Hello,

We make factory trolleys and sell them through dealers. Their customers now ask for a driverless tug that fetches a trolley, tows it and leaves it without a person. We expect to sell 200 a year.

It must tow 1,000 kg at 1 m/s or more on dry sealed concrete (friction 0.6), up 3% ramps and round level bends of 3.5 m radius. One side of the floor may lie 10 mm lower than the other. Our trolleys have an upright 22 mm tow pin, free from 110 mm above the floor to its top at 190 to 245 mm. They stand up to 50 mm off line. The pin sees peaks of 1,000 N. The tug must notice a trolley that is stuck or lost.

It should work an eight-hour shift, towing half of the time at about 1 m/s. A flat tug must be back at work in five minutes, by one person without tools, lifting no more than 25 kg. Our dealers' chargers are 48 V.

Keep it within 1,400 mm long, 700 wide and 1,100 high, and under 260 kg for the dealers' tail lifts. People will lean on it, so allow 500 N down on the body's rim. It works indoors among people, so ISO 3691-4 applies. Dealers repair with hand tools.

We aim at a factory cost of €22,000, with at most €30,000 for tooling. We have turning, milling, welding, sheet work and painting in house, and regular suppliers for castings, mouldings, extrusions, gears, springs, rubber, thermoforming, electronics and cable looms.

Regards,
Product manager

## Design

**Grip before power**

I start with the pull. With a tug of about 230 kg, the train weighs 1,230 kg. At a rolling resistance of 2% it takes 1,230 × 9.81 × 0.02 = 240 N on the level. A 3% ramp adds 360 N, which makes 600 N.

Two driven wheels and two castors let the tug steer by wheel speed alone. A single steered drive wheel would need a steering motor as well, and would put the whole pull through one tyre.

The driven axle could stand at either end. Near the hitch it would gain load from the pull, and side forces would have a short lever. But the tug must aim at a pin that stands 50 mm off line. With the axle at the front, the pin lies 975 mm behind it, so a turn of 3 degrees moves the jaw 50 mm sideways. An axle where the castors now stand would need almost 9 degrees. I choose the front and accept the cost: the driven wheels lose 0.23 N for each newton pulled, and each newton across the hitch costs the outer tyre 975 / 516 = 1.9 N.

So the front needs weight. Two 20 mm plates over the axle and two steel blocks in the nose add 57 kg and bring the driven load to about 150 kg. At a friction of 0.6 that pulls 0.6 × 1,471 / (1 + 0.6 × 0.23) = 780 N. Without them it would be about 450 N, too little for the ramp. A steady 1,000 N would take some 37 kg more in the nose, which breaks the 260 kg limit.

Each wheel has a 48 V motor of 2.4 N m and a 25:1 planetary reducer. That gives 54 N m at 90% efficiency, while the grip limit asks for 780 × 0.105 / 2 = 41 N m. At 3,000 rpm the 210 mm wheels run at 1.32 m/s. Motor, brake and encoder lie on the wheel's own axis and just fit into half the width, so no angle gearbox is needed. The wheel shaft has two 6206 bearings, which keep bending out of the reducer. The brakes hold 2 × 2 × 25 / 0.105 = 950 N at the floor.

Four wheels on a rigid frame would let a driven tyre go light in a dip. The castors therefore sit on a beam that rocks 3 degrees each way, which allows 320 × tan 3° = 17 mm between them.

**A tail over a rocking beam**

The chassis is welded from laser-cut S235: an 8 mm deck, 10 mm side plates and 12 mm bulkheads. The deck ends ahead of the rocker, so the side plates rise through slots and carry the tail over it. I estimate 51 MPa there for each kilonewton of pull, still to be tested.

Motor current would show a stuck trolley only mixed with the tug's own resistance, so I measure the pull at the hitch. In line, guide, load cell and rubber springs would take 72 + 76 + 80 = 228 mm. I have 179 mm between bulkhead and hitch block, and a longer tail would worsen the side lever. A linkage at 45 degrees turns the pull downward instead, and the cell stands upright. The springs give 860 N/mm. At the end of the 4 mm draw the cell moves 4.4 mm and sees 3.8 kN, within its 5 kN rating.

Two 6 mm funnel plates with a mouth of 128 mm guide the pin in. A plain hook could be rolled open by a turning pin, so a sprung pawl locks it. One gear motor lifts the pawl and then opens the jaw. By hand, a thumb tab and a handle do the same. One sensor sees the pin, another the shut jaw. At 1,000 N the 16 mm jaw pin bends at 1,000 × 36 / 4 / 402 = 22 MPa.

**Five minutes for a flat battery**

The low-voltage side takes 204 W. Towing takes 240 N × 1 m/s / 0.8 = 300 W for half of the time. A 48 V, 70 Ah pack with 3,020 Wh usable lasts 3,020 / (204 + 150) = 8.5 h. Charging that in five minutes would take 36 kW, so the pack is exchanged. It weighs 21 kg. The side door drops to become a shelf, a plunger is drawn, and the pack slides out on acetal runners. A floating dock connects the new one. Friction hinges keep the door from falling on its stops.

**Folded skin, few tools**

A frame of 30 × 30 × 2 tube carries the covers. The rim load, 500 N at 380 mm beyond a post, gives 190,000 / 1,865 = 102 MPa even if one side rail takes it all. At 200 a year the tooling limit rules out pressed panels. The four covers and the door are 1.5 mm sheet, cut and folded. Only the ABS hood, vacuum formed, and the eight small cover pockets, moulded, get tools of their own. The hood can slide 4 mm each way at its ends as it warms.

**Seeing past its own wheels**

Scanners on the centre line alone would have their side views shaded by tyres and castors. One therefore looks ahead from the nose, and one hangs outboard in each castor guard. The 3D lidar for navigation stands above the hood under a small cage, with the beacon on top at 980 mm.

Drives, safety controller, computer and three boards share one aluminium tray on rubber mounts. A 60 A fuse guards the pack. The motor leads cross a cable bridge over the ballast, and the hitch loom has a free loop for its stroke.

Assembly runs upward: chassis, drive cartridges from the sides, rocker, hitch built on the bench, scanners and ballast, battery bay, tray, upper frame, roof, pack, door and covers. A wheel comes off with three M4 screws for its cap and four M10 bolts.

**What holds and what doesn't**

- 1,000 kg up 3%: met by calculation, 780 N against 600 N. A 5% ramp needs 840 N and a friction of about 0.66.
- 3.5 m bends: to be tested. I estimate 3 m as the level limit at full load; ramps must be taken straight.
- 1 m/s: met, 1.32 m/s.
- 10 mm floor difference: met, 17 mm.
- Pin up to 50 mm off line: the mouth covers 128 / 2 - 11 = 53 mm; capture to be tested.
- Pin height: met. The funnel's bolts end at 117 mm and its top lies at 177 mm, between 110 and 190 mm; the latch cover's notch reaches 262 mm, above the tallest pin's 245 mm.
- 1,000 N peaks: the pieces worked out hold, the jaw pin at 22 MPa and the tail at an estimated 51 MPa, in steels that yield at 235 MPa or more; the whole path needs a pull test, and the tail's welds a fatigue sum.
- Stuck or lost trolley: missed so far. A pawl that hasn't dropped could let a loaded trolley roll away on a ramp, so the design needs, before release, a sensor that shows it seated before the tug pulls off. The model doesn't have one. Its place has to be worked out: the jaw covers the pawl from above, and from below a sensor like the jaw's would hang down to 135.5 - 1 - 30 = 104.5 mm above the floor, while the tow pin is free only from 110 mm. It also needs an input, as all eight pins of the hitch board's latch plug are taken. The reading of the pull is still to be tested. The motor frees a dry pin only up to about 280 N, so the controller first backs the tug until the load cell shows less than 200 N, and lets go on level floor only.
- Eight hours: 8.5 h calculated if the tug stands between tows, to be tested. Driving empty instead takes 56 W and leaves 3,020 / (204 + 150 + 28) = 7.9 h, so the brakes' 40 W must come down, by a lower holding voltage.
- Exchange: met for tools and the 25 kg limit (21 kg); the five minutes are to be timed.
- 48 V: met for the nominal voltage; the dealers must still tell us whether their chargers' end voltage suits a lithium pack. No charger's plug fits the pack's sockets, so each tug needs a charging lead, which isn't in the model yet: the dock's connector on a cable, whose free end takes the plug for the dealer's charger.
- Size: met, 1,232 × 614 × 980 mm within 1,400 × 700 × 1,100 mm.
- Mass: about 230 kg, 30 kg above my first plan of 200 kg because grip asked for more ballast; to be weighed against 260 kg.
- 500 N on the rim: the side rail holds at 102 MPa, against S235's yield point of 235 MPa; the posts' feet and the hood's edge are to be tested.
- ISO 3691-4: to be tested, including small blind spots behind the chin's legs and under the funnel. With its fan at mid-window, the nose scanner loses about 6 degrees to each of the chin's legs. Where the flank scanners take over, 310 mm off the middle, that hides 310 × tan 6° = 33 mm, too narrow for a person's shin. The funnel hangs 129 mm above its own spot, so whoever puts a toe there stands in view. Shin-sized rods must still prove both.
- Hand tools: met for wheels; repairs to the drives and the hitch, with their pressed-in bearings, are still to be worked out; the door's hinge nuts need setting again after a day, which the factory does before delivery and a dealer after any repair to the hinges.
- Cost and tooling: not costed; both need quotes to set against €22,000 and €30,000. Folded covers, one tube section for the upper frame and bought castors, reducers and bearings serve them.

design.py (build123d, millimetres) builds the pieces and their assembly, and ends with product, the parts list, where each made piece names the folder of its shop programs. Its other words: bodies: what moves as one, the first standing still; joins: how the copies of a body hold; joints: a tree, each at 0 in the pose drawn; stops: copies that meet at the end of a range; loops: pins that close a linkage; couples: gears, screws, belts and cables; followers: pushed along until they touch; rolls: how it runs on the floor; springs: their two ends; order: each copy with the way it comes from, and how far; show: about six seconds of the product at work; along: threaded on before the wire is fixed; yearly: how many are made in a year; spec: the ratings, loads, sizes and flows of such a product; drives: what moves each axis; unit: two parts of one bought reducer or screw; harnesses: wires and cables with their ends, holds and runs, cut to length. Part 1 of 6:

FILE: design.py
"""Autonomous tug for trolleys of one tonne: two driven front wheels, castors on a rocker, a force-measuring automatic hitch."""
import math
from collections import namedtuple

from build123d import *


# ---------------------------------------------------------------- Body. The front is at -x, the battery door at -y.
END, SIDE, CORNER = 550, 300, 120  # half length, half width, cut-off corners
CORNER_R = 24
BELT, SEAM = 560, 3
SKIN, SKIN_R = 1.5, 1.5
COVER_TOP, COVER_LIP = BELT - SEAM, 40
FRONT_ARCH, REAR_ARCH, SKIRT, CHIN = 225, 178, 115, 175
CHIN_ANGLE, CHIN_LENGTH = 30, 108
SEAM_HIGH, SEAM_LOW, SEAM_STEP = 412, 344, (403, 360)  # stepped seam between end and side covers
VEE_TOP, VEE_FOOT, VEE_FRONT, VEE_REAR = 157, 58, 231, 400  # half widths and lower edges of the black fascias
FASCIA_T = 2
LAMP_Z, LAMP_X, LAMP_PEG = 489, (-297, 228), 24
POCKET_Z, POCKET_X, POCKET_Y = 454, 368, 156
POCKET_W, POCKET_H, POCKET_DEEP, POCKET_WALL = 20, 72, 24, 2
POCKET_NIP = 0.2  # its floor stands off the hanger, so that its screw clamps the skin
DOOR_X, DOOR_W, DOOR_TOP, DOOR_KNEE, DOOR_FOOT = -72, 270, 523, 172, 118
DOOR_R, DOOR_RIM_T = 40, 2
DOOR_IN, DOOR_PULL_Z = 18, 449  # hinge line behind the skin
DOOR_CATCH, BOLT_BEVEL, BOLT_HEAD = 4, 6, 12  # the bolt's reach behind the cover's edge, its bevel's length and its head's thickness
DOOR_BUFFER_X, DOOR_BUFFER_DROP, DOOR_SQUEEZE = 85, 20, 0.3  # the shut door presses two rubber buffers
FRONT_CAMERA_Z, REAR_CAMERA_Z, SPOT_Z = 530, 470, 318
STEREO_CAMERA, DEPTH_CAMERA = (204, 224), (90, 110)  # width of the face, pitch of the screws
HOOD_H, HOOD_END, HOOD_SIDE, HOOD_CORNER = 185, 250, 100, 22
HOOD_T, HOOD_R = 3.3, 25
END_SLOPE = math.degrees(math.atan2(HOOD_H, END - HOOD_END))
SIDE_SLOPE = math.degrees(math.atan2(HOOD_H, SIDE - HOOD_SIDE))
HOOD_TOP = BELT + HOOD_H
SPINE_GAP, SPINE_T, SPINE_HALF = 56, 2, 66
SPINE_TOP = HOOD_TOP + SPINE_GAP + SPINE_T
SPINE_POSTS, CAGE_POSTS, LIDAR_SCREWS = (180, 90), (136, 100), (50, 50)
PEDESTAL, PEDESTAL_H, LIDAR_D, LIDAR_PINS = 104, 22, 85, 60
CAGE_H, CAGE_T, CAGE_POST_D, BEACON_SCREWS = 107, 2, 8, 60
ROOF_HOLE_X, BEACON_LEAD = 78, (62, 20)
STOP_Y, PROJECTOR_Y, PROJECTOR_LIFT, PROJECTOR_W, PROJECTOR_SCREWS, PROJECTOR_T = 172, 261, 21, 112, 70, 2
BUTTONS = [(315, 0), (385, -30), (385, 30)]
DISPLAY_X, DISPLAY_SCREWS = 375, (130, 70)
HOOD_SCREW_X, HOOD_SCREW_Y = 464, 70
# The hood is fixed only under the spine's posts. Its ends slide 4 mm each way between spine and brackets, which spacers hold apart; buttons and display sit in the spine alone
HOOD_SPACER_D, HOOD_SPACER_T, HOOD_FLOAT = 16, 4, 4

# ---------------------------------------------------------------- Chassis
PLATE, SIDE_T, BEAM_T, DECK_Z = 8, 10, 3, 182
DECK_TOP = DECK_Z + PLATE
CHASSIS_IN, DECK_HALF, DECK_END = 190, 270, 538
CHASSIS_OUT = CHASSIS_IN + SIDE_T
BELLY, AXLE_BELLY, BULKHEAD_T, BULKHEAD_FOOT, BULKHEAD_TOP = 90, 42, 12, 150, 272
UPSTAND_X = (130, 170)  # foot and crest of the side plates' rise through the deck, which carries the tail over the rocker: 51 MPa for each kN of pull
DOOR_HINGE_Z = DECK_Z + DOOR_IN - SKIN - 1
DOOR_STOP, DOOR_STOP_AT, DOOR_HEEL = (12, 12, 10), 20, 4  # square bars behind the hinge; the open door's heels bear on them so far below it
HINGE_T, HINGE_R, HEEL_L = 4, 12, 22.5  # with the pack on the open door, each heel and pin takes 1.4 kN
# Both hinges are friction pivots, so that the door can't fall on its stops: a lock nut and two greased disc springs press the hinge plate on a nylon washer
FRICTION_T, DISC_SEAT_T, DISC_FITTED = 1, 1.6, 1  # that washer, the steel ones at both sides of the springs, and a spring's height as set
DOOR_PIN_L, DOOR_PIN_THREAD, DOOR_PIN_HEAD, LUG_CHAMFER = 32, 13.5, (10.5, 3), 0.3  # the pin is pressed through its lug from within
LUG_FACE = DOOR_W / 2 - SKIN - HINGE_T - FRICTION_T
SCANNER_X, SCANNER_SCREWS = -494, (56, 56)
SCANNER_DROP, SCANNER_STUD, SCANNER_TAP = 12, 8, 9  # the nose scanner hangs on M5 standoffs, down where the chin's legs lean out of its fan; their outer and inner thread
FLANK_SCANNER = (364, 247)  # one hangs in each castor guard, outboard of the side plate and the castor, and looks under the skirts along its flank and behind the tail
# Grip limits the pull: the driven wheels carry 150 kg, less 0.23 N for each newton pulled, which gives 780 N at a friction of 0.6 and 890 N at 0.7.
# The full train takes 240 N on the level and 600 N on a 3% ramp; one of 5% takes 840 N, and dry concrete
# Each newton across the hitch costs the outer tyre 1.9 N, of 400. So the full train takes ramps straight, level bends at 3 m radius (345 N), and starts at 0.1 m/s2 with up to 20 degrees of swing
WEIGHT_X, WEIGHT_T, WEIGHT_BOLTS = -360, 20, (120, 300)
NOSE_WEIGHT, NOSE_Y, NOSE_BOLTS = (80, 150, 215), 113, 90
CABLE_SLOT, CABLE_SLOT_R = (50, 180), 15
GUARD_X, GUARD_IN = (70, 410), 6
SHELF_X, SHELF_T = 326, 4  # the flank scanner's shelf shuts the guard's top from here to its rear end
TAB_T, TAB_REACH = 2, 75
END_TAB_Y, TAIL_PLATE = 125, (30, 100)

# ---------------------------------------------------------------- Wheels
AXLE_X, WHEEL_D, WHEEL_W, WHEEL_OUT, RIM_D = -382, 210, 68, 292, 180
AXLE_Z = WHEEL_D / 2
CASTOR_X, CASTOR_Y, CASTOR_D, CASTOR_H, CASTOR_TRAIL = 258, 160, 125, 155, 38
CASTOR_BOLTS = (60, 80)  # castor plate 100 x 85, M8
ROCKER_T, ROCKER_TUBE, ROCKER_GAP, ROCKER_SWING = 12, (40, 50, 4), 112, 3
ROCKER_Z = CASTOR_H + ROCKER_T + ROCKER_TUBE[1] / 2
ROCKER_SHIM = 1.5  # packs of 0 to 3, chosen at assembly, take up the weldment's scatter: one at each side of the rocker, and two under the circlip
ROCKER_SLEEVE = ROCKER_GAP - 2 * ROCKER_SHIM - 3.6
ROCKER_GRIP = ROCKER_GAP + 2 * BULKHEAD_T + 2 * ROCKER_SHIM
PIN_HEAD, PIN_FLAT = (28, 5), 12  # a screw's head beside the flat keeps the rocker's pin from turning in the bulkheads
PIN_KEEPER_Z = ROCKER_Z + PIN_FLAT + 5.1
BULKHEAD_X = (CASTOR_X - ROCKER_GAP / 2 - BULKHEAD_T, CASTOR_X + ROCKER_GAP / 2)

# Drive cartridge: stations along the axle from the middle plane
RATIO, DRIVE_D = 25, 106
W_BRAKE, W_HOUSING, W_STACK, W_SHIELD, W_REDUCER = 56, 66, 75.5, 108, 120
W_REAR_BEARING = 60.6  # it floats on a wave washer
W_BEARINGS, W_HUB, W_SEAL, W_WEB, W_CAP = (202, 230), 246, 253, 274, 288
SPACER_L = W_BEARINGS[1] - W_BEARINGS[0] - 16
BRAKE_L, BRAKE_PCD, ENCODER_SCREWS = 36.3, 72, 46
MOTOR_PCD, MOTOR_PILOT, TIE_PCD = 90, 70, 96  # 80 mm servo flange: pilot 70, four holes on 90
FLANGE_D, FLANGE_PCD, FLANGE_PILOT, FLANGE_FLAT = 150, 130, 108, 62
LEAD_WAY = (28, 16)  # notch over the side plate's bore, which the leads pass as the cartridge slides in; the flange covers it
WHEEL_PCD, WHEEL_PILOT, FLANGE_T, CAP_T = 100, 60, 10, 2
END_WASHER_D, END_WASHER_T, CAP_PCD = 34, 5, 47  # the washer clamps the hub, steel on steel; the cap comes off over it by three screws of its own
Key = namedtuple("Key", "w h length depth shaft at")  # DIN 6885 A
BRAKE_KEY, MOTOR_KEY = Key(5, 5, 16, 3, 14, 46), Key(6, 6, 14, 3.5, 19, 133)
REDUCER_KEY, HUB_KEY = Key(8, 7, 25, 4, 30, 181.5), Key(8, 7, 32, 4, 25, 263.5)

# ---------------------------------------------------------------- Hitch
HITCH_Z, HITCH_TIP, FUNNEL_HALF = 153, 648, 80
FUNNEL_T, FUNNEL_GAP = 6, 36
FUNNEL_TOP, FUNNEL_FOOT = HITCH_Z + FUNNEL_GAP / 2 + FUNNEL_T, HITCH_Z - FUNNEL_GAP / 2 - FUNNEL_T
LATCH_COVER_HALF, LATCH_COVER_H, LATCH_COVER_LEAN = 60, 113, 24
LATCH_COVER_NOTCH = (30, 74)  # for the trolley's pin
# Force linkage
HITCH_FACE = BULKHEAD_X[1] + BULKHEAD_T
HITCH_BOLT_Y, HITCH_BOLT_Z = 94, (150, 245)
LINK, LINK_W, LINK_T = 35, 24, 10
ROD_D, EYE_D, TONGUE, TONGUE_END = 29.96, 30, 22, 17
LINK_SPAN = 2 * LINK * math.cos(math.radians(45))
CELL_X, CELL_Z, CELL_H = 354, 231, 76
ROD_X = CELL_X + LINK_SPAN
GUIDE_X, GUIDE_L, GUIDE_W, GUIDE_SCREWS, DRAW = 429, 72, 64, (48, 48), 4
CELL_TRAVEL = [round(math.sqrt(4 * LINK ** 2 - (LINK_SPAN - s * DRAW) ** 2) - LINK_SPAN + s * 0.05, 2) for s in (-1, 1)]
# The cell hangs between two preloaded rubber springs, 860 N/mm together: they take 6 J or more, and 3.8 kN at most, before the rod meets a stop
BUFFER_D, BUFFER_BORE, BUFFER_FREE, BUFFER_FITTED, BUFFER_WASHER_T = 50, 17, 32, 27, 3
BRIDGE_X, BRIDGE_T, BRIDGE_SCREWS = (-26, 48), 20, (12, 36)
BRIDGE_Z = CELL_Z + CELL_H + BUFFER_WASHER_T + BUFFER_FITTED
BUFFER_STACK = BRIDGE_T + 2 * (BUFFER_FITTED + BUFFER_WASHER_T)
BLOCK_X, BLOCK_L, BLOCK_W, BLOCK_BOLT_Y = GUIDE_X + GUIDE_L + DRAW, 22, 120, 48
# Latch, about the jaw's pin
JAW_X, JAW_T, JAW_OPEN, JAW_PIN_D = 548, 20, 25, 15.94
LATCH_FLOOR, JAW_UNDER, JAW_FLOAT = FUNNEL_FOOT + FUNNEL_T, 11, 0.2  # the pawl works in the room under the jaw
JAW_Z = LATCH_FLOOR + JAW_UNDER + JAW_T / 2
TOW_PIN_X, NOTCH, LOWER_NOTCH = 45, 23, 29  # trolley pin 22, its top 190 to 245 above the floor; the wide lower notch lets it roll 4.5 degrees each way
HOOK_R, HOOK_LEAN, HOOK_WRAP = 60, 5, 13  # the hook's face is an arc about a point so far beside the pivot, so the pull just draws it shut
JAW_BOSS, JAW_SIDE, JAW_BACK = 17, -18, -40
JAW_RAMP = [(63, 8), (82, -11), (104, -31)]  # radius and angle, from the tip to the heel
TAIL_ANGLE, TAIL_W, TAIL_L = 20, 20, 78
LATCH_MOTOR, LATCH_MOTOR_PCD = (-7, 38), 28
LEVER, LEVER_NOSE, LEVER_THROW, LEVER_HUB, LEVER_T = 20, 5, 5, 11.5, 30  # reach and radius of its nose, and of its eccentric hub
OPEN_TAIL = math.radians(TAIL_ANGLE + JAW_OPEN)
LEVER_LIFT = LATCH_MOTOR[1] * math.sin(OPEN_TAIL) - LATCH_MOTOR[0] * math.cos(OPEN_TAIL) - TAIL_W / 2 - LEVER_NOSE
LEVER_PARK = math.degrees(math.asin((JAW_X + LATCH_MOTOR[0] - BLOCK_X - BLOCK_L - LEVER_NOSE) / LEVER))
LEVER_TURN = math.floor(LEVER_PARK + math.degrees(OPEN_TAIL + math.asin(LEVER_LIFT / LEVER)))  # from its nose on the block until the jaw is at its stop
SPRING_Y, SPRING_SEATS, SPRING_D, SPRING_WIRE, SPRING_COILS, SPRING_FREE = -30, (14, 3), 12, 1.25, 14, 58
SPRING_FITTED = JAW_X - BLOCK_X - BLOCK_L + sum(SPRING_SEATS)
# The pawl locks the shut jaw by a pin in its tail. A trolley pin that turns dry under the peak pull loads it with 300 N, and with 1.1 kN at the draw buffer's end
PAWL_PIVOT, PAWL_T, PAWL_BOSS, PAWL_BORE, PAWL_SHIM, PAWL_SLEEVE = (-24, 70), 10, 8.6, 8.05, 0.5, 25
CATCH_D, CATCH_PLAY, PAWL_UNDERCUT, PAWL_BITE, PAWL_RAMP = 8, 0.5, 5, 5.5, 11  # the load draws the undercut claw in; the closing jaw lifts it by its ramp
PAWL_LIFT, PAWL_WINDOW, PAWL_TAB = 12, 16, (106, 12)  # degrees by the lever; a window round the jaw's stop ends its swing; a thumb tab under the handle
PAWL_HEEL, PAWL_HOLLOW = 9, (16, 58)  # the heel's start from the pivot; the hollow's start and sweep
PAWL_SPRING_X, PAWL_SPRING_SEATS, PAWL_SPRING_D, PAWL_SPRING_WIRE, PAWL_SPRING_COILS, PAWL_SPRING_FREE = -37.5, (5, 3), 6, 0.8, 10, 23
PAWL_SPRING_FITTED = PAWL_PIVOT[1] - BLOCK_W / 2 + sum(PAWL_SPRING_SEATS)
PAWL_Z = LATCH_FLOOR + PAWL_SHIM + PAWL_T / 2
HORN_Y, HORN_D, HANDLE_D = 68, 14, 16
HORN_X = ((HANDLE_D + HORN_D) / 2 + HORN_Y * math.sin(OPEN_TAIL)) / math.cos(OPEN_TAIL)
BLOCK_MID = BLOCK_X + BLOCK_L / 2 - JAW_X
FUNNEL_BOLTS = [(BLOCK_MID, -BLOCK_BOLT_Y), (BLOCK_MID, BLOCK_BOLT_Y), (HORN_X, -HORN_Y), (HORN_X, HORN_Y)]
LATCH_COVER_SCREWS = [(x, y) for x in (20, 46) for y in (-71, 71)]
PIN_SENSOR_SCREWS = [(16, -7), (16, 7)]
JAW_SENSOR, JAW_SENSOR_L = (38, JAW_SIDE - 2.5), 30  # it sees the jaw only within 4 degrees of shut

# ---------------------------------------------------------------- Upper frame, battery bay and electronics tray
TUBE, TUBE_WALL, HANGER_T, HOOD_BRACKET_T = 30, 2, 10, 6
RAIL_IN = 45  # middle of the rails behind the skin
RAIL_X, RAIL_Y, RAIL_TOP = END - RAIL_IN, SIDE - RAIL_IN, COVER_TOP - SKIN
RAIL_Z = RAIL_TOP - TUBE / 2
MITRE = 22.5
RAIL_CUT = RAIL_IN * math.tan(math.radians(MITRE))
POST_X, MAST_X, FOOT_T, FOOT_BOLTS, MAST_PLATE_T = (-256, 125), 45, 8, 60, 8
SIDE_TABS = (POST_X[0] + FOOT_BOLTS / 2, POST_X[1] - FOOT_BOLTS / 2)
MAST_TOP = HOOD_TOP - HOOD_T - MAST_PLATE_T
TUBES = {  # length on the centre line, mitre
    "side_rail": (2 * (END - CORNER - RAIL_CUT), MITRE), "end_rail": (2 * (SIDE - CORNER - RAIL_CUT), MITRE),
    "corner_rail": (CORNER * math.sqrt(2) - 2 * RAIL_CUT, MITRE), "cross_rail": (2 * RAIL_Y - TUBE, 0),
    "post": (RAIL_TOP - TUBE - DECK_TOP - FOOT_T, 0), "mast": (MAST_TOP - RAIL_TOP, 0)}
BATTERY, BATTERY_Y = (220, 400, 180), -55
BAY_T, BAY_HALF, BAY_FRONT, BAY_BACK, BAY_WALL = 3, 114, -210, 223, 70
RUNNER, RUNNER_X, RUNNER_PITCH, RUNNER_RAMP = (30, 410, 10), 75, 160, (25, 6)
DOOR_RUNNER, DOOR_RUNNER_X, DOOR_RUNNER_Z = (20, 290, 21.5), 90, 348  # on the open door they carry the bay's runners on, 0.5 lower
DOOR_RUNNER_STUDS, DOOR_RUNNER_FLOOR = 200, 4
BATTERY_Z = DECK_TOP + BAY_T + RUNNER[2]
HOOP_T, HOOP_Y, HOOP_TOP = 5, -188, BATTERY_Z + BATTERY[2] + 6
HOOP_LIP, HOOP_FLARE = (140, 24), 30  # the bridge's lead-in
BOSS_H = 21  # with the bridge, the length of the index plunger's thread
DOCK_Z, DOCK_SCREWS, DOCK_STUDS, DOCK_GUIDES = 55, 90, 36, 84
# The pack stops on two rubber buffers, 330 N/mm together. They take 6 J, or the pack at 0.75 m/s, before its face reaches the dock
DOCK_T, DOCK_CLEAR = 14, 6
PACK_STOP, PACK_STOP_X, PACK_BUFFER, PACK_BUFFER_Z = (25, 15, 90), 88, (25, 15), 77  # bars mortised into the deck, and the buffer's height on them
PACK_STOPS = [(DOOR_X + x, BATTERY_Y + BATTERY[1] / 2 + PACK_BUFFER[1] + PACK_STOP[1] / 2) for x in (-PACK_STOP_X, PACK_STOP_X)]
DockPin = namedtuple("DockPin", "x d length taper")  # two guide pins that catch the pack within 4 mm, then the poles, then the CAN contacts
DOCK_PINS = [*(pin for s in (-1, 1) for pin in (DockPin(s * DOCK_GUIDES / 2, 12, 30, 3), DockPin(s * DOCK_STUDS / 2, 10, 15, 1))), DockPin(0, 8, 10, 1)]
STAND_X, STAND_T, STAND_H, STAND_W, MOUNT_Y, MOUNT_H = (-222, 95), 3, 200, 360, 155, 20
TRAY_T, TRAY_X, TRAY_HALF = 4, (-325, 445), 222
TRAY_TOP = DECK_TOP + STAND_H + MOUNT_H + TRAY_T
TRAY_GROMMETS = [(140, -175), (420, -25)]
LACING_X, LACING_L, LACING_H, LACING_T, TIE_FOOT, CABLE_BRIDGE_H, CABLE_BRIDGE_FOOT = 100, 540, 24, 2, 14, 70, 16
STANDOFF, BOARD_T, TIE_MOUNT_H = 10, 1.6, 4.5
Unit = namedtuple("Unit", "size screws at")  # case, pitch of its screws, places on the tray
UNITS = {
    "Servo drive": Unit((80, 140, 36), (56, 152), [(-275, -105), (-275, 105)]),
    "Safety controller": Unit((130, 70, 40), (100, 82), [(-110, 155)]),
    "Computer": Unit((170, 100, 58), (140, 112), [(195, 148)]),
    "Network switch": Unit((70, 90, 30), (44, 102), [(395, 150)]),
    "Inertial sensor": Unit((40, 36, 20), (26, 48), [(225, -120)]),
    "Contactor": Unit((48, 48, 56), (30, 60), [(60, -92)]),
    "Isolator": Unit((56, 44, 44), (36, 56), [(35, -180)]),
    "Brake switch": Unit((44, 44, 42), (36, 56), [(-16.5, -180)]),
    "Standby battery": Unit((80, 72, 42), (60, 84), [(140, -85)]),
    "Brake chopper": Unit((80, 50, 45), (60, 62), [(-66, 50)])}
SWITCHES, KNOB_D, KNOB_Z = ("Isolator", "Brake switch"), 30, 26  # their knobs face the battery door
BOARDS = {
    "Power board": Unit((170, 140, BOARD_T), (160, 130), [(-125, -125)]),
    "Lamp board": Unit((100, 80, BOARD_T), (90, 70), [(30, 120)]),
    "Hitch board": Unit((90, 70, BOARD_T), (80, 60), [(350, -125)])}
DRIVE_FUSES = [(-34, y) for y in (-56, -37.5, -19)]  # pegs of the holders on the power board: left drive, brake chopper, right drive
FUSE_AT, FUSE_SCREWS, FUSE_STUDS, FUSE_H = (40, 203), 76, 30, 16  # beside the dock
PANEL_T, PANEL_X, PANEL_Y, PANEL_H, PANEL_LIP = 2, (-250, 115), -204, 107, 28  # the terminal guard shuts the tray off from the door's opening
PANEL_FOOT, PANEL_SCREW_IN = (36, 14), 10

X, Y, Z = Vector(1, 0, 0), Vector(0, 1, 0), Vector(0, 0, 1)
ON_FLOOR = (Align.CENTER, Align.CENTER, Align.MIN)
HANGING = (Align.CENTER, Align.CENTER, Align.MAX)
BOTH = (-1, 1)
PRESS, RACE_SEAT, CUP_SEAT = 0.02, 9.97, 13.98  # seats of m6 dowels are reamed so much under; the seat of a 10 h6 pin; the N6 seat of a drawn cup HK1010
PITCH = {3: 0.5, 4: 0.7, 5: 0.8, 6: 1, 8: 1.25, 10: 1.5, 12: 1.75, 16: 1.5}


# ================================================================ Patterns, frames and features
def grid(pitch, x=0, y=0):
    return [(x + i * pitch[0] / 2, y + j * pitch[1] / 2) for i in BOTH for j in BOTH]


def pair(pitch, y=0):
    return [(s * pitch / 2, y) for s in BOTH]


def polar(radius, angle):
    return radius * math.cos(math.radians(angle)), radius * math.sin(math.radians(angle))


def bolt_circle(pcd, count=4, start=45):
    return [polar(pcd / 2, start + k * 360 / count) for k in range(count)]


def mirrored(half, about="y"):
    """A closed outline from its half; a corner is (x, y) or (x, y, radius)."""
    sx, sy = (-1, 1) if about == "y" else (1, -1)
    return half + [(sx * p[0], sy * p[1], *p[2:]) for p in reversed(half)]


def facing(at, z, x=None):
    """A frame at a point, with its z axis along a direction."""
    return Location(Plane(at, x_dir=x, z_dir=z))


def axis_of(place, way=Z):
    return (place * Pos(way)).position - place.position


def on_tail(along, aside=0):
    """A point of the jaw's tail, along it and to its rear."""
    return (Rot(0, 0, -TAIL_ANGLE) * Pos(aside, along)).position


def on_pawl(point, lift):
    """The point of the resting pawl that comes to this one when it is lifted so far."""
    return tuple((Pos(PAWL_PIVOT) * Rot(0, 0, -lift) * Pos(Vector(point) - Vector(PAWL_PIVOT))).position)[:2]


def vee(z):
    """Half the width of a fascia at a height."""
    return VEE_FOOT + (VEE_TOP - VEE_FOOT) * (z - VEE_FRONT) / (COVER_TOP - VEE_FRONT)


def on_end_slope(end, x, across=0):
    """On the hood's front (-1) or rear (1) slope, from the belt: z out of it, y up it."""
    return Rot(0, 0, 90 * end) * Pos(across, -x, (END - x) * HOOD_H / (END - HOOD_END)) * Rot(END_SLOPE, 0, 0)


def on_side_slope(side, y):
    return Rot(0, 0, 90 + 90 * side) * Pos(0, -y, (SIDE - y) * HOOD_H / (SIDE - HOOD_SIDE)) * Rot(SIDE_SLOPE, 0, 0)


def outline(corners, holes=(), windows=()):
    """A sketch from corners (x, y[, radius]), less holes (d, places) and windows (x, y, width, height, radius)."""
    with BuildSketch() as sketch:
        flat = [p[:2] for p in corners]
        turns_left = sum(a[0] * b[1] - a[1] * b[0] for a, b in zip(flat, flat[1:] + flat[:1])) > 0
        Polygon(*(flat if turns_left else flat[::-1]), align=None)
        for x, y, radius in (p for p in corners if len(p) == 3):
            fillet(sketch.vertices().sort_by_distance((x, y, 0))[0], radius)
        for d, places in holes:
            with Locations(*places):
                Circle(d / 2, mode=Mode.SUBTRACT)
        for x, y, width, height, radius in windows:
            with Locations((x, y)):
                RectangleRounded(width, height, radius, mode=Mode.SUBTRACT)
    return sketch.sketch


def rectangle(x0, y0, x1, y1, *radius):
    return [(x0, y0, *radius), (x1, y0, *radius), (x1, y1, *radius), (x0, y1, *radius)]


def wall(sketch, t, frame=Location(), mode=Mode.ADD):
    extrude(frame * sketch, amount=t, dir=axis_of(frame), mode=mode)


def setback(angle, radius):
    return radius * math.tan(math.radians(angle / 2))


def bend(a, b, out, angle, t, r, frame=Location()):
    """Adds a sheet bend on the edge a-b, toward +z if positive. Gives the frame in which the sheet goes on beyond that edge."""
    a, b = Vector(a), Vector(b)
    if Z.cross(b - a).dot(out) < 0:
        a, b = b, a
    hinge = Axis(a + Z * (t + r if angle > 0 else -r), b - a if angle > 0 else a - b)
    add(frame * Solid.revolve(Face(Wire.make_polygon([a, b, b + Z * t, a + Z * t])), abs(angle), hinge))
    return frame * hinge.location * Rot(0, 0, abs(angle)) * hinge.location.inverse()


def flange(a, b, out, length, t, r, angle=90, frame=Location(), holes=(), corner=()):
    """A bend and a plain leg of that flat length beyond it."""
    leg = bend(a, b, out, angle, t, r, frame)
    tips = [(p[0] + out.X * length, p[1] + out.Y * length, *corner) for p in (b, a)]
    wall(outline([a, b, *tips], holes), t, leg)
    return leg


def steps(start, *lands, edge=0.5, inside=False):
    """The (diameter, z) points of a stepped shaft or bore from lands (diameter, end), each free corner chamfered."""
    way, points = (-1 if inside else 1), []
    for k, (d, end) in enumerate(lands):
        shoulders = [max(0, way * (d - lands[n][0]) / 2) if 0 <= n < len(lands) else edge for n in (k - 1, k + 1)]
        cuts = [high if high < edge + 0.1 else edge for high in shoulders]
        points += [(d - 2 * way * cuts[0], start), (d, start + cuts[0]), (d, end - cuts[1]), (d - 2 * way * cuts[1], end)]
        start = end
    return [p for k, p in enumerate(points) if k == 0 or math.dist(p, points[k - 1]) > 1e-6]


def bore(start, *lands, edge=0.5):
    return steps(start, *lands, edge=edge, inside=True)


def turn(outer, inner=None):
    """Revolves an outer and an inner profile about z."""
    inner = inner or [(0, outer[0][1]), (0, outer[-1][1])]
    revolve(Plane.XZ * outline([(d / 2, *rest) for d, *rest in outer + inner[::-1]]), Axis.Z)


def rod(d, z0, z1, places=((0, 0),), mode=Mode.ADD):
    for x, y in places:
        add(Solid.make_cylinder(d / 2, z1 - z0, Plane((x, y, z0))), mode=mode)


def pierce(d, z0, z1, places=((0, 0),)):
    rod(d, z0, z1, places, Mode.SUBTRACT)


Drilling = namedtuple("Drilling", "kind d at along depth blind")  # kind: drill, flat, ream or tap


def holes(kind, d, places, top, depth=None, blind=False, frame=Location()):
    """Holes that go down from z = top of a frame; through to z = 0 if no depth is given."""
    return [Drilling(kind, d, (frame * Pos(x, y, top)).position, axis_of(frame, -Z), depth or top, blind) for x, y in places]


def tap_drill(hole):
    """Diameter and depth of the core hole of a blind thread."""
    return round(hole.d - PITCH[hole.d] + 0.001, 1), hole.depth + 3 * PITCH[hole.d]


def drill(drillings):
    for hole in drillings:
        lead = 0 if hole.blind else 0.5
        add(Solid.make_cylinder(hole.d / 2, hole.depth + 2 * lead, Plane(hole.at - hole.along * lead, z_dir=hole.along)), mode=Mode.SUBTRACT)
        if hole.blind and hole.kind == "tap":
            core, depth = tap_drill(hole)
            add(Solid.make_cylinder(core / 2, depth, Plane(hole.at, z_dir=hole.along)), mode=Mode.SUBTRACT)


def key_place(key):
    return facing((key.shaft / 2 - key.depth, 0, key.at), X, Z)


def key_sketch(key):
    with BuildSketch() as sketch:
        SlotOverall(key.length, key.w)
    return sketch.sketch


def keyway_top(key):
    return key.shaft / 2 - key.depth + key.h + 0.3


def hub_keyway(key, z0, z1):
    wall(outline(rectangle(0, -key.w / 2, keyway_top(key), key.w / 2)), z1 - z0, Pos(0, 0, z0), Mode.SUBTRACT)


# Frames on the skin: z points inward, y up from the floor
FRONT, REAR = facing((-END, 0, 0), X, Y), facing((END, 0, 0), -X, -Y)
LEFT, RIGHT = facing((0, -SIDE, 0), Y, -X), facing((0, SIDE, 0), -Y, X)
OUTWARD = Rot(0, 180, 0)
FLIP = Rot(180, 0, 0)
ON_SIDE, ON_EDGE = facing((0, 0, 0), X, Y), facing((HANGER_T / 2, 0, 0), -X, Z)
TABS = [*(end * Pos(s * END_TAB_Y, DECK_Z) for end in (FRONT, REAR) for s in BOTH),
        *(side * Pos(s * x, DECK_Z) for s, side in zip(BOTH, (LEFT, RIGHT)) for x in SIDE_TABS)]
TAB_SCREWS = [tuple((tab * Pos(0, 0, TAB_REACH)).position)[:2] for tab in TABS]
FRONT_STUDS = [(s * (vee(z) + 11), z) for s in BOTH for z in (510, 385, 250)]
REAR_STUDS = [p for s in BOTH for p in ((s * (vee(515) + 11), 515), (s * 85, VEE_REAR - 11))]
FEET = [(x, s * RAIL_Y) for x in POST_X for s in BOTH]
FOOT_SCREWS = [(x + s * FOOT_BOLTS / 2, y) for x, y in FEET for s in BOTH]
NOSE_SCREWS = [(SCANNER_X, s * NOSE_Y + k * NOSE_BOLTS / 2) for s in BOTH for k in BOTH]
RUNNER_SCREWS = [(s * RUNNER_X, k * RUNNER_PITCH) for s in BOTH for k in (-1, 0, 1)]
MOUNTS = [(x, s * MOUNT_Y) for x in STAND_X for s in BOTH]
STAND_SCREW_Y = 115
STAND_SCREWS = [(x, s * STAND_SCREW_Y) for x in STAND_X for s in BOTH]
UNIT_SCREWS = [p for unit in UNITS.values() for at in unit.at for p in grid(unit.screws, *at)]
BOARD_HOLES = {name: grid(board.screws) for name, board in BOARDS.items()}
BOARD_HOLES["Power board"] += pair(BOARDS["Power board"].screws[0]) + [(0, y) for y, _ in pair(BOARDS["Power board"].screws[1])]
BOARD_SCREWS = [(x + dx, y + dy) for name, board in BOARDS.items() for x, y in board.at for dx, dy in BOARD_HOLES[name]]
FUSE_FEET = [(FUSE_AT[0] + s * FUSE_SCREWS / 2, FUSE_AT[1]) for s in BOTH]
PANEL_FEET = [(PANEL_X[0], PANEL_X[0] + PANEL_FOOT[0]), (PANEL_X[1] - PANEL_FOOT[0], PANEL_X[1])]
PANEL_SCREWS = [(x, PANEL_Y + PANEL_SCREW_IN) for a, b in PANEL_FEET for x in (a + 8, b - 8)]
CAP_SCREWS = bolt_circle(CAP_PCD, 3, 60)
LATCH_MOTOR_SCREWS = [(LATCH_MOTOR[0] + x, LATCH_MOTOR[1] + y) for x, y in bolt_circle(LATCH_MOTOR_PCD)]
JAW_STOP, CATCH = tuple(on_tail(68, -TAIL_W / 2 - 4))[:2], tuple(on_tail(48, 1))[:2]
PAWL_SWING = math.degrees((PAWL_WINDOW - 8) / math.dist(PAWL_PIVOT, JAW_STOP))
LEVER_SCREW = facing((0, 0, LEVER_T - 5), -X)
PACK_BUFFER_SEAT = facing((0, -PACK_STOP[1] / 2, PACK_BUFFER_Z), -Y)
HOOD_SCREWS = [on_end_slope(end, HOOD_SCREW_X, s * HOOD_SCREW_Y) for end in BOTH for s in BOTH]
SlopeHole = namedtuple("SlopeHole", "in_spine in_hood place")
SLOPE_HOLES = [*(SlopeHole(9, HOOD_SPACER_D + 2 * HOOD_FLOAT, place) for place in HOOD_SCREWS),
               *(SlopeHole(19.2, 26 + 2 * HOOD_FLOAT, on_end_slope(-1, *at)) for at in BUTTONS), SlopeHole(20, 24, on_end_slope(1, DISPLAY_X)),
               *(SlopeHole(4.5, 8 + 2 * HOOD_FLOAT, on_end_slope(1, DISPLAY_X) * Pos(*p)) for p in grid(DISPLAY_SCREWS))]


def support_holes(side):
    """A hitch support lies with x from the bulkhead's face, and z from its inner face."""
    guide = grid(GUIDE_SCREWS, -side * (GUIDE_X + GUIDE_L / 2 - HITCH_FACE), 0)
    bridge = [(-side * (CELL_X + x - HITCH_FACE), BRIDGE_Z + BRIDGE_T / 2 - HITCH_Z) for x in BRIDGE_SCREWS]
    return holes("drill", 9, guide + bridge, PLATE) + holes("ream", RACE_SEAT, [(-side * (CELL_X - HITCH_FACE), 0)], PLATE)


# Machined holes of each piece
HOLES = {
    "deck": holes("tap", 8, FOOT_SCREWS + grid(WEIGHT_BOLTS, WEIGHT_X), PLATE) + holes("tap", 4, FUSE_FEET, PLATE)
    + holes("tap", 6, TAB_SCREWS[:2] + TAB_SCREWS[4:] + STAND_SCREWS + [(DOOR_X + x, BATTERY_Y + y) for x, y in RUNNER_SCREWS], PLATE),
    "side_plate": holes("tap", 10, [(AXLE_X + x, AXLE_Z + y) for x, y in bolt_circle(FLANGE_PCD)], SIDE_T),
    "traction_weight": holes("drill", 9, grid(WEIGHT_BOLTS), WEIGHT_T),
    "nose_weight": holes("tap", 12, [(0, s * NOSE_BOLTS / 2) for s in BOTH], 0, 22, True, FLIP) + holes("tap", 12, [(0, 0)], NOSE_WEIGHT[2], 22, True),  # the upper one takes a lifting eye
    "front_bulkhead": holes("ream", 20, [(0, ROCKER_Z)], BULKHEAD_T),
    "rear_bulkhead": holes("tap", 12, [(s * HITCH_BOLT_Y, z) for s in BOTH for z in HITCH_BOLT_Z], BULKHEAD_T) + holes("ream", 20, [(0, ROCKER_Z)], BULKHEAD_T)
    + holes("tap", 6, [(0, PIN_KEEPER_Z)], BULKHEAD_T),
    "tail_plate": holes("tap", 6, [(END - TAB_REACH, END_TAB_Y)], PLATE),
    "door_lug": holes("ream", 8, [(0, 0)], PLATE),
    "rocker_plate": holes("tap", 8, [p for s in BOTH for p in grid(CASTOR_BOLTS, 0, s * CASTOR_Y)], ROCKER_T),
    "rocker_tube": holes("flat", 34.2, [(0, 0)], ROCKER_TUBE[0] / 2, ROCKER_TUBE[0], frame=facing((0, 0, 0), X)),
    "hanger": holes("tap", 5, [(0, 0)], -POCKET_DEEP - POCKET_NIP, HANGER_T, frame=facing((0, 0, HANGER_T / 2), -X)),
    "buffer_block": holes("tap", 4, [(0, 0)], 0, 15, True, facing((0, 0, HANGER_T / 2), -X)),
    "mast_plate": holes("tap", 6, grid(SPINE_POSTS), MAST_PLATE_T),
    "battery_stop": holes("tap", 6, [(0, 0)], 0, PACK_STOP[1], frame=PACK_BUFFER_SEAT),
    "plunger_boss": holes("tap", 16, [(0, 0)], BOSS_H),
    "electronics_tray": holes("tap", 4, [(x, -y) for x, y in UNIT_SCREWS + PANEL_SCREWS] + [(LACING_X + s * (LACING_L / 2 + TIE_FOOT), 0) for s in BOTH], TRAY_T)
    + holes("tap", 3, [(x, -y) for x, y in BOARD_SCREWS], TRAY_T),
    "bearing_housing": holes("drill", 11, bolt_circle(FLANGE_PCD), -SIDE_T, FLANGE_T, frame=FLIP) + holes("drill", 6.6, bolt_circle(MOTOR_PCD, start=0), 0, SIDE_T + FLANGE_T, frame=FLIP),
    "wheel_shaft": holes("tap", 10, [(0, 0)], W_CAP - 6, 22, blind=True),
    "hub": holes("tap", 10, bolt_circle(WHEEL_PCD), W_WEB - W_HUB, 12) + holes("tap", 4, CAP_SCREWS, W_CAP - W_HUB, 10, True),
    "front_shield": holes("drill", 5.5, bolt_circle(MOTOR_PCD, start=0), 0, 12, frame=FLIP)
    + holes("flat", 9.5, bolt_circle(MOTOR_PCD, start=0), 0, 5.5, True, FLIP) + holes("tap", 5, bolt_circle(TIE_PCD), 0, 12, frame=FLIP),
    "motor_housing": holes("drill", 5.5, bolt_circle(TIE_PCD), 0, W_SHIELD - W_HOUSING, frame=FLIP),
    "rear_shield": holes("drill", 5.5, bolt_circle(TIE_PCD), 0, 10, frame=FLIP) + holes("tap", 4, bolt_circle(BRAKE_PCD, 3, 90), 0, 12, frame=FLIP),
    "left_hitch_support": support_holes(-1),
    "right_hitch_support": support_holes(1),
    "rod_guide": [h for s in BOTH for h in holes("tap", 8, grid(GUIDE_SCREWS), GUIDE_W / 2, 11, True, facing((0, 0, GUIDE_L / 2), Y * s, X))],
    "cell_bridge": holes("drill", 16.5, [(0, 0)], BRIDGE_T)
    + [h for s in BOTH for h in holes("tap", 8, [(x, 0) for x in BRIDGE_SCREWS], GUIDE_W / 2, 11, True, facing((0, 0, BRIDGE_T / 2), Y * s, X))],
    "hitch_rod": holes("ream", RACE_SEAT, [(0, 0)], TONGUE / 2, TONGUE, frame=facing((0, 0, 0), Y))
    + holes("ream", 8, [(0, 0)], 10, 20, frame=facing((0, 0, BLOCK_X + BLOCK_L / 2 - ROD_X), X)),
    "cell_shaft": holes("ream", RACE_SEAT, [(0, 0)], TONGUE / 2, TONGUE, frame=facing((0, 0, 0), Y)),
    "hitch_block": holes("ream", 20, [(0, 0)], BLOCK_L / 2, BLOCK_L, frame=facing((0, 0, 0), X))
    + holes("flat", SPRING_D + 1, [(0, 0)], BLOCK_L / 2, SPRING_SEATS[0], True, facing((0, SPRING_Y, JAW_Z - HITCH_Z), X))
    + holes("flat", PAWL_SPRING_D + 0.5, [(0, 0)], BLOCK_W / 2, PAWL_SPRING_SEATS[0], True, facing((PAWL_SPRING_X - BLOCK_MID, 0, PAWL_Z - HITCH_Z), Y))
    + holes("drill", 8.5, [(0, s * BLOCK_BOLT_Y) for s in BOTH], FUNNEL_GAP / 2, FUNNEL_GAP) + holes("ream", 8 - PRESS, [(0, 0)], FUNNEL_GAP / 2, FUNNEL_GAP),
    "long_link": holes("ream", CUP_SEAT, [(s * LINK, 0) for s in BOTH], LINK_T) + holes("ream", RACE_SEAT, [(0, 0)], LINK_T),
    "short_link": holes("ream", CUP_SEAT, [(0, 0), (LINK, 0)], LINK_T),
    "lower_funnel_plate": holes("ream", 12, [(0, 0)], FUNNEL_T) + holes("ream", 8 - PRESS, [JAW_STOP, LATCH_MOTOR, PAWL_PIVOT], FUNNEL_T),
    "upper_funnel_plate": holes("ream", 12, [(0, 0)], FUNNEL_T) + holes("drill", 8.2, [JAW_STOP, PAWL_PIVOT], FUNNEL_T) + holes("drill", 3.4, LATCH_MOTOR_SCREWS, FUNNEL_T)
    + holes("tap", 4, LATCH_COVER_SCREWS, FUNNEL_T) + holes("tap", 3, PIN_SENSOR_SCREWS, FUNNEL_T),
    "jaw": holes("ream", 22, [(0, 0)], JAW_T) + holes("flat", SPRING_D + 1, [(0, 0)], 0, SPRING_SEATS[1], True, facing((0, SPRING_Y, JAW_T / 2), -X))
    + holes("tap", 10, [(0, 0)], 0, 18, True, facing(on_tail(TAIL_L) + Z * JAW_T / 2, on_tail(1))) + holes("ream", CATCH_D - PRESS, [CATCH], JAW_T),
    "pawl": holes("ream", PAWL_BORE, [PAWL_PIVOT], PAWL_T) + holes("drill", PAWL_WINDOW, [on_pawl(JAW_STOP, PAWL_SWING / 2)], PAWL_T)
    + holes("flat", PAWL_SPRING_D + 1, [(0, 0)], 0, PAWL_SPRING_SEATS[1], True, facing((PAWL_SPRING_X, PAWL_PIVOT[1], PAWL_T / 2), -Y)),
    "latch_lever": holes("ream", 8.02, [(0, 0)], LEVER_T) + holes("flat", 8.2, [(0, 0)], 0, 13, True, FLIP) + holes("tap", 5, [(0, 0)], LEVER_HUB, 9, frame=LEVER_SCREW),
    "lidar_pedestal": holes("drill", 4.5, grid(LIDAR_SCREWS), PEDESTAL_H) + holes("ream", 4 - PRESS, [(0, s * LIDAR_PINS / 2) for s in BOTH], PEDESTAL_H),
    "cage_post": holes("tap", 4, [(0, 0)], CAGE_H, 10, True) + holes("tap", 4, [(0, 0)], 0, 10, True, FLIP),
    "hood": holes("drill", 12.5, grid(SPINE_POSTS), HOOD_H, HOOD_T) + holes("drill", 24, [(ROOF_HOLE_X, 0)], HOOD_H, HOOD_T)
    + [h for _, d, place in SLOPE_HOLES for h in holes("drill", d, [(0, 0)], 0, HOOD_T, frame=place)]
    + [h for s in BOTH for d, y, places in ((22.3, STOP_Y, [(0, 0)]), (16, PROJECTOR_Y, [(0, 0)]), (5.5, PROJECTOR_Y, [(k * PROJECTOR_SCREWS / 2, 0) for k in BOTH]))
       for h in holes("drill", d, places, 0, HOOD_T, frame=on_side_slope(s, y))],
}
HOOD_BRACKET = facing((RAIL_X - TUBE / 2, 0, BELT), -X, -Y)
HOLES["hood_bracket"] = [h for place in HOOD_SCREWS[2:] for h in holes("tap", 6, [(0, 0)], -HOOD_SPACER_T, HOOD_BRACKET_T, frame=HOOD_BRACKET.inverse() * Pos(0, 0, BELT) * place)]

# Outer and inner profile of each turned piece
TURNED = {
    "bearing_housing": (steps(0, (FLANGE_PILOT - 0.5, SIDE_T), (FLANGE_D, SIDE_T + FLANGE_T), (78, W_SEAL + 7 - CHASSIS_IN), edge=1), bore(0, (68, 4), (55, W_BEARINGS[0] - CHASSIS_IN), (62, W_SEAL + 7 - CHASSIS_IN))),  # 6206, H7
    "wheel_shaft": (steps(167, (29.98, 196), (36, W_BEARINGS[0]), (30.01, W_HUB - 1), (24.98, W_CAP - 6)), None),  # 6206, k6
    "inner_spacer": (steps(0, (36, SPACER_L), edge=0.3), bore(0, (30.2, SPACER_L), edge=0.3)),
    "outer_spacer": (steps(0, (61.8, SPACER_L), edge=0.3), bore(0, (55, SPACER_L), edge=0.3)),
    "hub": (steps(0, (40, 16), (124, W_WEB - W_HUB), (WHEEL_PILOT - 0.1, W_CAP - W_HUB), edge=1), bore(0, (25, W_CAP - W_HUB))),
    "end_washer": (steps(-4.5, (24.8, 0), (END_WASHER_D, END_WASHER_T)), [(11, -4.5), (11, END_WASHER_T - 5.7), (22.4, END_WASHER_T)]),  # ISO 10642 M10
    "rotor_shaft": (steps(9, (7.97, 30), (13.98, 60), (15.01, W_REAR_BEARING + 9), (19, 73.5), (50.94, 100.5), (54, 102.5), (25, 106), (20.01, 119), (18.98, 143)), None),
    "front_shield": (steps(-2, (77.95, 0), (DRIVE_D, 12), (MOTOR_PILOT - 0.05, 15)), bore(-2, (42, 10), (36, 15))),  # 6004, H7
    "motor_housing": (steps(0, (DRIVE_D, W_SHIELD - W_HOUSING)), bore(0, (85.05, W_STACK + 23 - W_HOUSING), (82, 39), (78, W_SHIELD - W_HOUSING))),
    "rear_shield": (steps(0, (DRIVE_D, 10), (85, 12), (40, 14)), bore(0, (26, 3), (32, 14))),  # 6002, H7
    "rocker_sleeve": (steps(-ROCKER_SLEEVE / 2, (34, ROCKER_SLEEVE / 2)), bore(-ROCKER_SLEEVE / 2, (23, ROCKER_SLEEVE / 2))),
    "rocker_pin": (steps(-ROCKER_GRIP - 5, (19.95, 0), PIN_HEAD, edge=1), None),
    "door_pin": ([(6.97, -DOOR_PIN_L), (7.97, 0.5 - DOOR_PIN_L), (7.97, -PLATE - FRICTION_T), (8.03, -PLATE), (8.03, 0), *steps(0, DOOR_PIN_HEAD, edge=0.2)], None),
    "hitch_rod": (steps(-12.5, (EYE_D, 18), (44, GUIDE_X - DRAW - ROD_X), (ROD_D, BLOCK_X - ROD_X), (19.97, BLOCK_X + BLOCK_L - 0.5 - ROD_X)), None),
    "cell_shaft": (steps(-12.5, (EYE_D, 18.5), (12, 43.5), edge=1), None),
    "jaw_pin": (steps(0, (11.94, FUNNEL_T), (JAW_PIN_D, FUNNEL_T + FUNNEL_GAP), (11.94, 2 * FUNNEL_T + FUNNEL_GAP)), None),
    "jaw_bush": (steps(JAW_FLOAT, (30, JAW_UNDER), (22.04, FUNNEL_GAP - JAW_FLOAT)), bore(JAW_FLOAT, (16, FUNNEL_GAP - JAW_FLOAT))),
    "funnel_spacer": (steps(0, (HORN_D, FUNNEL_GAP)), [(8.5, 0), (8.5, FUNNEL_GAP)]),
    "release_handle": (steps(-15, (10, 0), (HANDLE_D, 41), (20, 56), edge=1), None),
    "spine_post": ([(11, -HOOD_T), (12, 0.5 - HOOD_T), (12, 0), (30, 0), (30, 8), (18, 22), (18, SPINE_GAP - 0.5), (17, SPINE_GAP)], [(6.6, -HOOD_T), (6.6, SPINE_GAP)]),
    "plunger_boss": (steps(0, (26, BOSS_H)), None),
    "cage_post": (steps(0, (CAGE_POST_D, CAGE_H)), None),
}
Groove = namedtuple("Groove", "d z width")
HOUSING_GROOVE = Groove(65, W_HUB - CHASSIS_IN, 2.15)  # DIN 472 62 x 2
PIN_GROOVE = Groove(19, -ROCKER_GRIP - 1.5, 1.3)  # DIN 471 20 x 1.2
HANDLE_RELIEF = Groove(7.7, -3, 3)  # DIN 76
LEAD_NOTCH = (20, 8)  # the stator's leads leave the motor housing here
STUD_THREADS = {"cell_shaft": (12, 22), "release_handle": (10, 12), "door_pin": (8, DOOR_PIN_THREAD)}  # diameter, length


# ================================================================ Covers
def lip_notch(x0, x1):
    """Corners of a cover's top edge from x0 to x1: the root of its lip, with a relief at each end."""
    way, root = math.copysign(2, x1 - x0), COVER_TOP - SKIN - SKIN_R
    return [(x0 - way, COVER_TOP), (x0 - way, root - 2), (x0, root - 2), (x0, root), (x1, root), (x1, root - 2), (x1 + way, root - 2), (x1 + way, COVER_TOP)]


def cover_lip(x0, x1, frame=Location()):
    """The lip that lies on the frame's rail"""
    root = COVER_TOP - SKIN - SKIN_R
    flange((x0, root), (x1, root), Y, COVER_LIP - SKIN - SKIN_R, SKIN, SKIN_R, frame=frame, corner=(5,))


def lamp_holes(*along):
    return [(12.5, [(x, LAMP_Z) for x in along]), (4.4, [(x + s * LAMP_PEG, LAMP_Z) for x in along for s in BOTH])]


def pocket_windows(x):
    return [(s * x, POCKET_Z, POCKET_W + 0.4, POCKET_H + 0.4, 4) for s in BOTH]


FACE_HALF = SIDE - CORNER - setback(45, CORNER_R)
FACET = CORNER * math.sqrt(2) - 2 * setback(45, CORNER_R)


def cover_wings(face_foot, corner_foot, seam_foot):
    """Both corner facets of an end cover, and their returns along the sides."""
    near, far = FACE_HALF, FACE_HALF + FACET
    high, low = (far + END - CORNER - setback(45, CORNER_R) - seam - SEAM / 2 for seam in (SEAM_HIGH, SEAM_LOW))
    for s in BOTH:
        facet = bend((s * near, face_foot), (s * near, COVER_TOP), X * s, 45, SKIN, CORNER_R - SKIN)
        lip = s * (near + 20), s * (far - 20)
        corners = [(s * near, face_foot), (s * near, COVER_TOP), *lip_notch(*lip), (s * far, COVER_TOP), (s * far, corner_foot)]
        wall(outline(corners, lamp_holes(s * (near + far) / 2)), SKIN, facet)
        cover_lip(*lip, facet)
        side = bend((s * far, corner_foot), (s * far, COVER_TOP), X * s, 45, SKIN, CORNER_R - SKIN, facet)
        corners = [(far, corner_foot), (far, COVER_TOP), (high, COVER_TOP), (high, SEAM_STEP[0] - 1), (low, SEAM_STEP[1] - 1, 6), (low, seam_foot, 2)]
        wall(outline([(s * x, *rest) for x, *rest in corners]), SKIN, side)


def make_front_cover():
    with BuildPart() as cover:
        face = mirrored([(VEE_FOOT, VEE_FRONT, 10), (VEE_TOP, COVER_TOP), (FACE_HALF, COVER_TOP), (FACE_HALF, CHIN), (164, CHIN), (164, CHIN - 3)])
        wall(outline(face, windows=pocket_windows(POCKET_Y)), SKIN)
        cover_wings(CHIN, FRONT_ARCH - 5, FRONT_ARCH)
        root = CHIN - 3
        chin = bend((-164, root), (164, root), -Y, CHIN_ANGLE, SKIN, SKIN_R)
        wall(outline(mirrored([(164, root), (164, root - 10), (137, root - CHIN_LENGTH, 6), (79, root - CHIN_LENGTH, 6), (52, root - 26, 8)])), SKIN, chin)
    return cover.part


def make_rear_cover():
    slot, wide, top = LATCH_COVER_HALF + 3, FUNNEL_HALF + 4, FUNNEL_TOP + LATCH_COVER_H + 3
    pawl_way = [(PAWL_TAB[0], SKIRT, 4), (PAWL_TAB[0], PAWL_Z + PAWL_T, 4), (wide, PAWL_Z + PAWL_T, 4)]
    with BuildPart() as cover:
        face = mirrored([(vee(VEE_REAR), VEE_REAR, 10), (VEE_TOP, COVER_TOP), (FACE_HALF, COVER_TOP), (FACE_HALF, SKIRT),
                         *pawl_way, (wide, FUNNEL_TOP + 12, 4), (slot, FUNNEL_TOP + 12, 4), (slot, top, 4)])
        wall(outline(face, windows=pocket_windows(POCKET_Y)), SKIN)
        cover_wings(SKIRT, SKIRT, REAR_ARCH)
    return cover.part


def side_cover(side):
    """Its x runs along the body's, turned round on the left."""
    a, b = DOOR_X - DOOR_W / 2 - SEAM, DOOR_X + DOOR_W / 2 + SEAM
    high, low, lip = SEAM_HIGH - SEAM / 2, SEAM_LOW - SEAM / 2, 385
    if side < 0:
        middle = [(a, DOOR_KNEE), (a, DOOR_TOP + SEAM, DOOR_R + SEAM), (b, DOOR_TOP + SEAM, DOOR_R + SEAM), (b, REAR_ARCH)]
    else:  # the door's outline without a door
        middle = [(a, DOOR_KNEE), (a + 50, DOOR_FOOT, 10), (b - 50, DOOR_FOOT, 10), (b, REAR_ARCH)]
    corners = [(-high, COVER_TOP), (-high, SEAM_STEP[0] + 1), (-low, SEAM_STEP[1] + 1, 9), (-low, FRONT_ARCH, 2), *middle,
               (low, REAR_ARCH, 2), (low, SEAM_STEP[1] + 1, 9), (high, SEAM_STEP[0] + 1), (high, COVER_TOP), *lip_notch(lip, -lip)]
    with BuildPart() as cover:
        wall(outline([(side * x, *rest) for x, *rest in corners], lamp_holes(*(side * x for x in LAMP_X)), pocket_windows(POCKET_X)), SKIN)
        cover_lip(-lip, lip)
    return cover.part


def make_left_cover():
    return side_cover(-1)


def make_right_cover():
    return side_cover(1)


def heel(x, y):
    """Corners of the door's heel and knuckle, round a pin at that place."""
    return [(x - DOOR_HEEL, y - HEEL_L), (x - DOOR_HEEL, y - HINGE_R, 1.5), (x + HINGE_R, y - HINGE_R, HINGE_R - 1)]


def make_hinge_plate():
    """Welded inside a cheek of the door"""
    back = SKIN + SKIN_R - DOOR_IN
    with BuildPart() as plate:
        wall(outline([(back, -HEEL_L), *heel(0, 0), (HINGE_R, 50, 8), (back, 80, 3)], [(8.4, [(0, 0)])]), HINGE_T)
    return plate.part


def make_battery_door():
    half, root, low, high = DOOR_W / 2, DOOR_W / 2 - SKIN - SKIN_R, DOOR_HINGE_Z - HEEL_L, 470
    pivot = root + DOOR_IN - SKIN - SKIN_R
    with BuildPart() as door:
        edge = [(half, low - 2), (root - 2, low - 2), (root - 2, low), (root, low), (root, high), (root - 2, high), (root - 2, high + 2), (half, high + 2)]
        wall(outline(mirrored([(half - 47, DOOR_FOOT, 10), (half, DOOR_KNEE), *edge, (half, DOOR_TOP, DOOR_R)]), windows=[(0, DOOR_PULL_Z, 105, 49, 4)]), SKIN)
        cheek = [(root, low), *heel(pivot, DOOR_HINGE_Z), (pivot + HINGE_R, high, 8), (root, high)]
        for s in BOTH:
            leg = bend((s * root, low), (s * root, high), X * s, 90, SKIN, SKIN_R)
            wall(outline([(s * x, *rest) for x, *rest in cheek], [(8.4, [(s * pivot, DOOR_HINGE_Z)])]), SKIN, leg)
    return door.part


def make_door_rim():
    """A strip on edge that stiffens the door's top, welded to both cheeks and notched for the bolt"""
    t, half, depth = DOOR_RIM_T, DOOR_W / 2 - DOOR_R, 20
    with BuildPart() as rim:
        wall(outline(mirrored([(15, BOLT_HEAD + 1, 2), (15, 0), (half, 0), (half, depth)])), t)
        for s in BOTH:
            flange((s * half, 0), (s * half, depth), X * s, 70, t, DOOR_R - SKIN - t)
    return rim.part


def fascia(foot, holes, windows):
    """Lies behind the vee of an end cover, notched round the pockets."""
    notch, edge = POCKET_Y - POCKET_W / 2 - 1.5, FACE_HALF - 1
    low, high = POCKET_Z - POCKET_H / 2 - 4, POCKET_Z + POCKET_H / 2 + 8
    with BuildPart() as panel:
        half = [(vee(foot - 22) + 26, foot - 22, 8), (notch, low), (notch, high), (edge, high + 8, 4), (edge, COVER_TOP, 3)]
        wall(outline(mirrored(half), holes, windows), FASCIA_T)
    return panel.part


def make_front_fascia():
    cuts = [(6, FRONT_STUDS), (4.5, pair(STEREO_CAMERA[1], FRONT_CAMERA_Z)), (12.5, [(0, SPOT_Z)]), (4.4, [(s * LAMP_PEG, SPOT_Z) for s in BOTH])]
    return fascia(VEE_FRONT, cuts, [(0, FRONT_CAMERA_Z, STEREO_CAMERA[0] + 1, 25, 6)])


def make_rear_fascia():
    return fascia(VEE_REAR, [(6, REAR_STUDS), (4.5, pair(DEPTH_CAMERA[1], REAR_CAMERA_Z))], [(0, REAR_CAMERA_Z, DEPTH_CAMERA[0] + 1, 25, 6)])
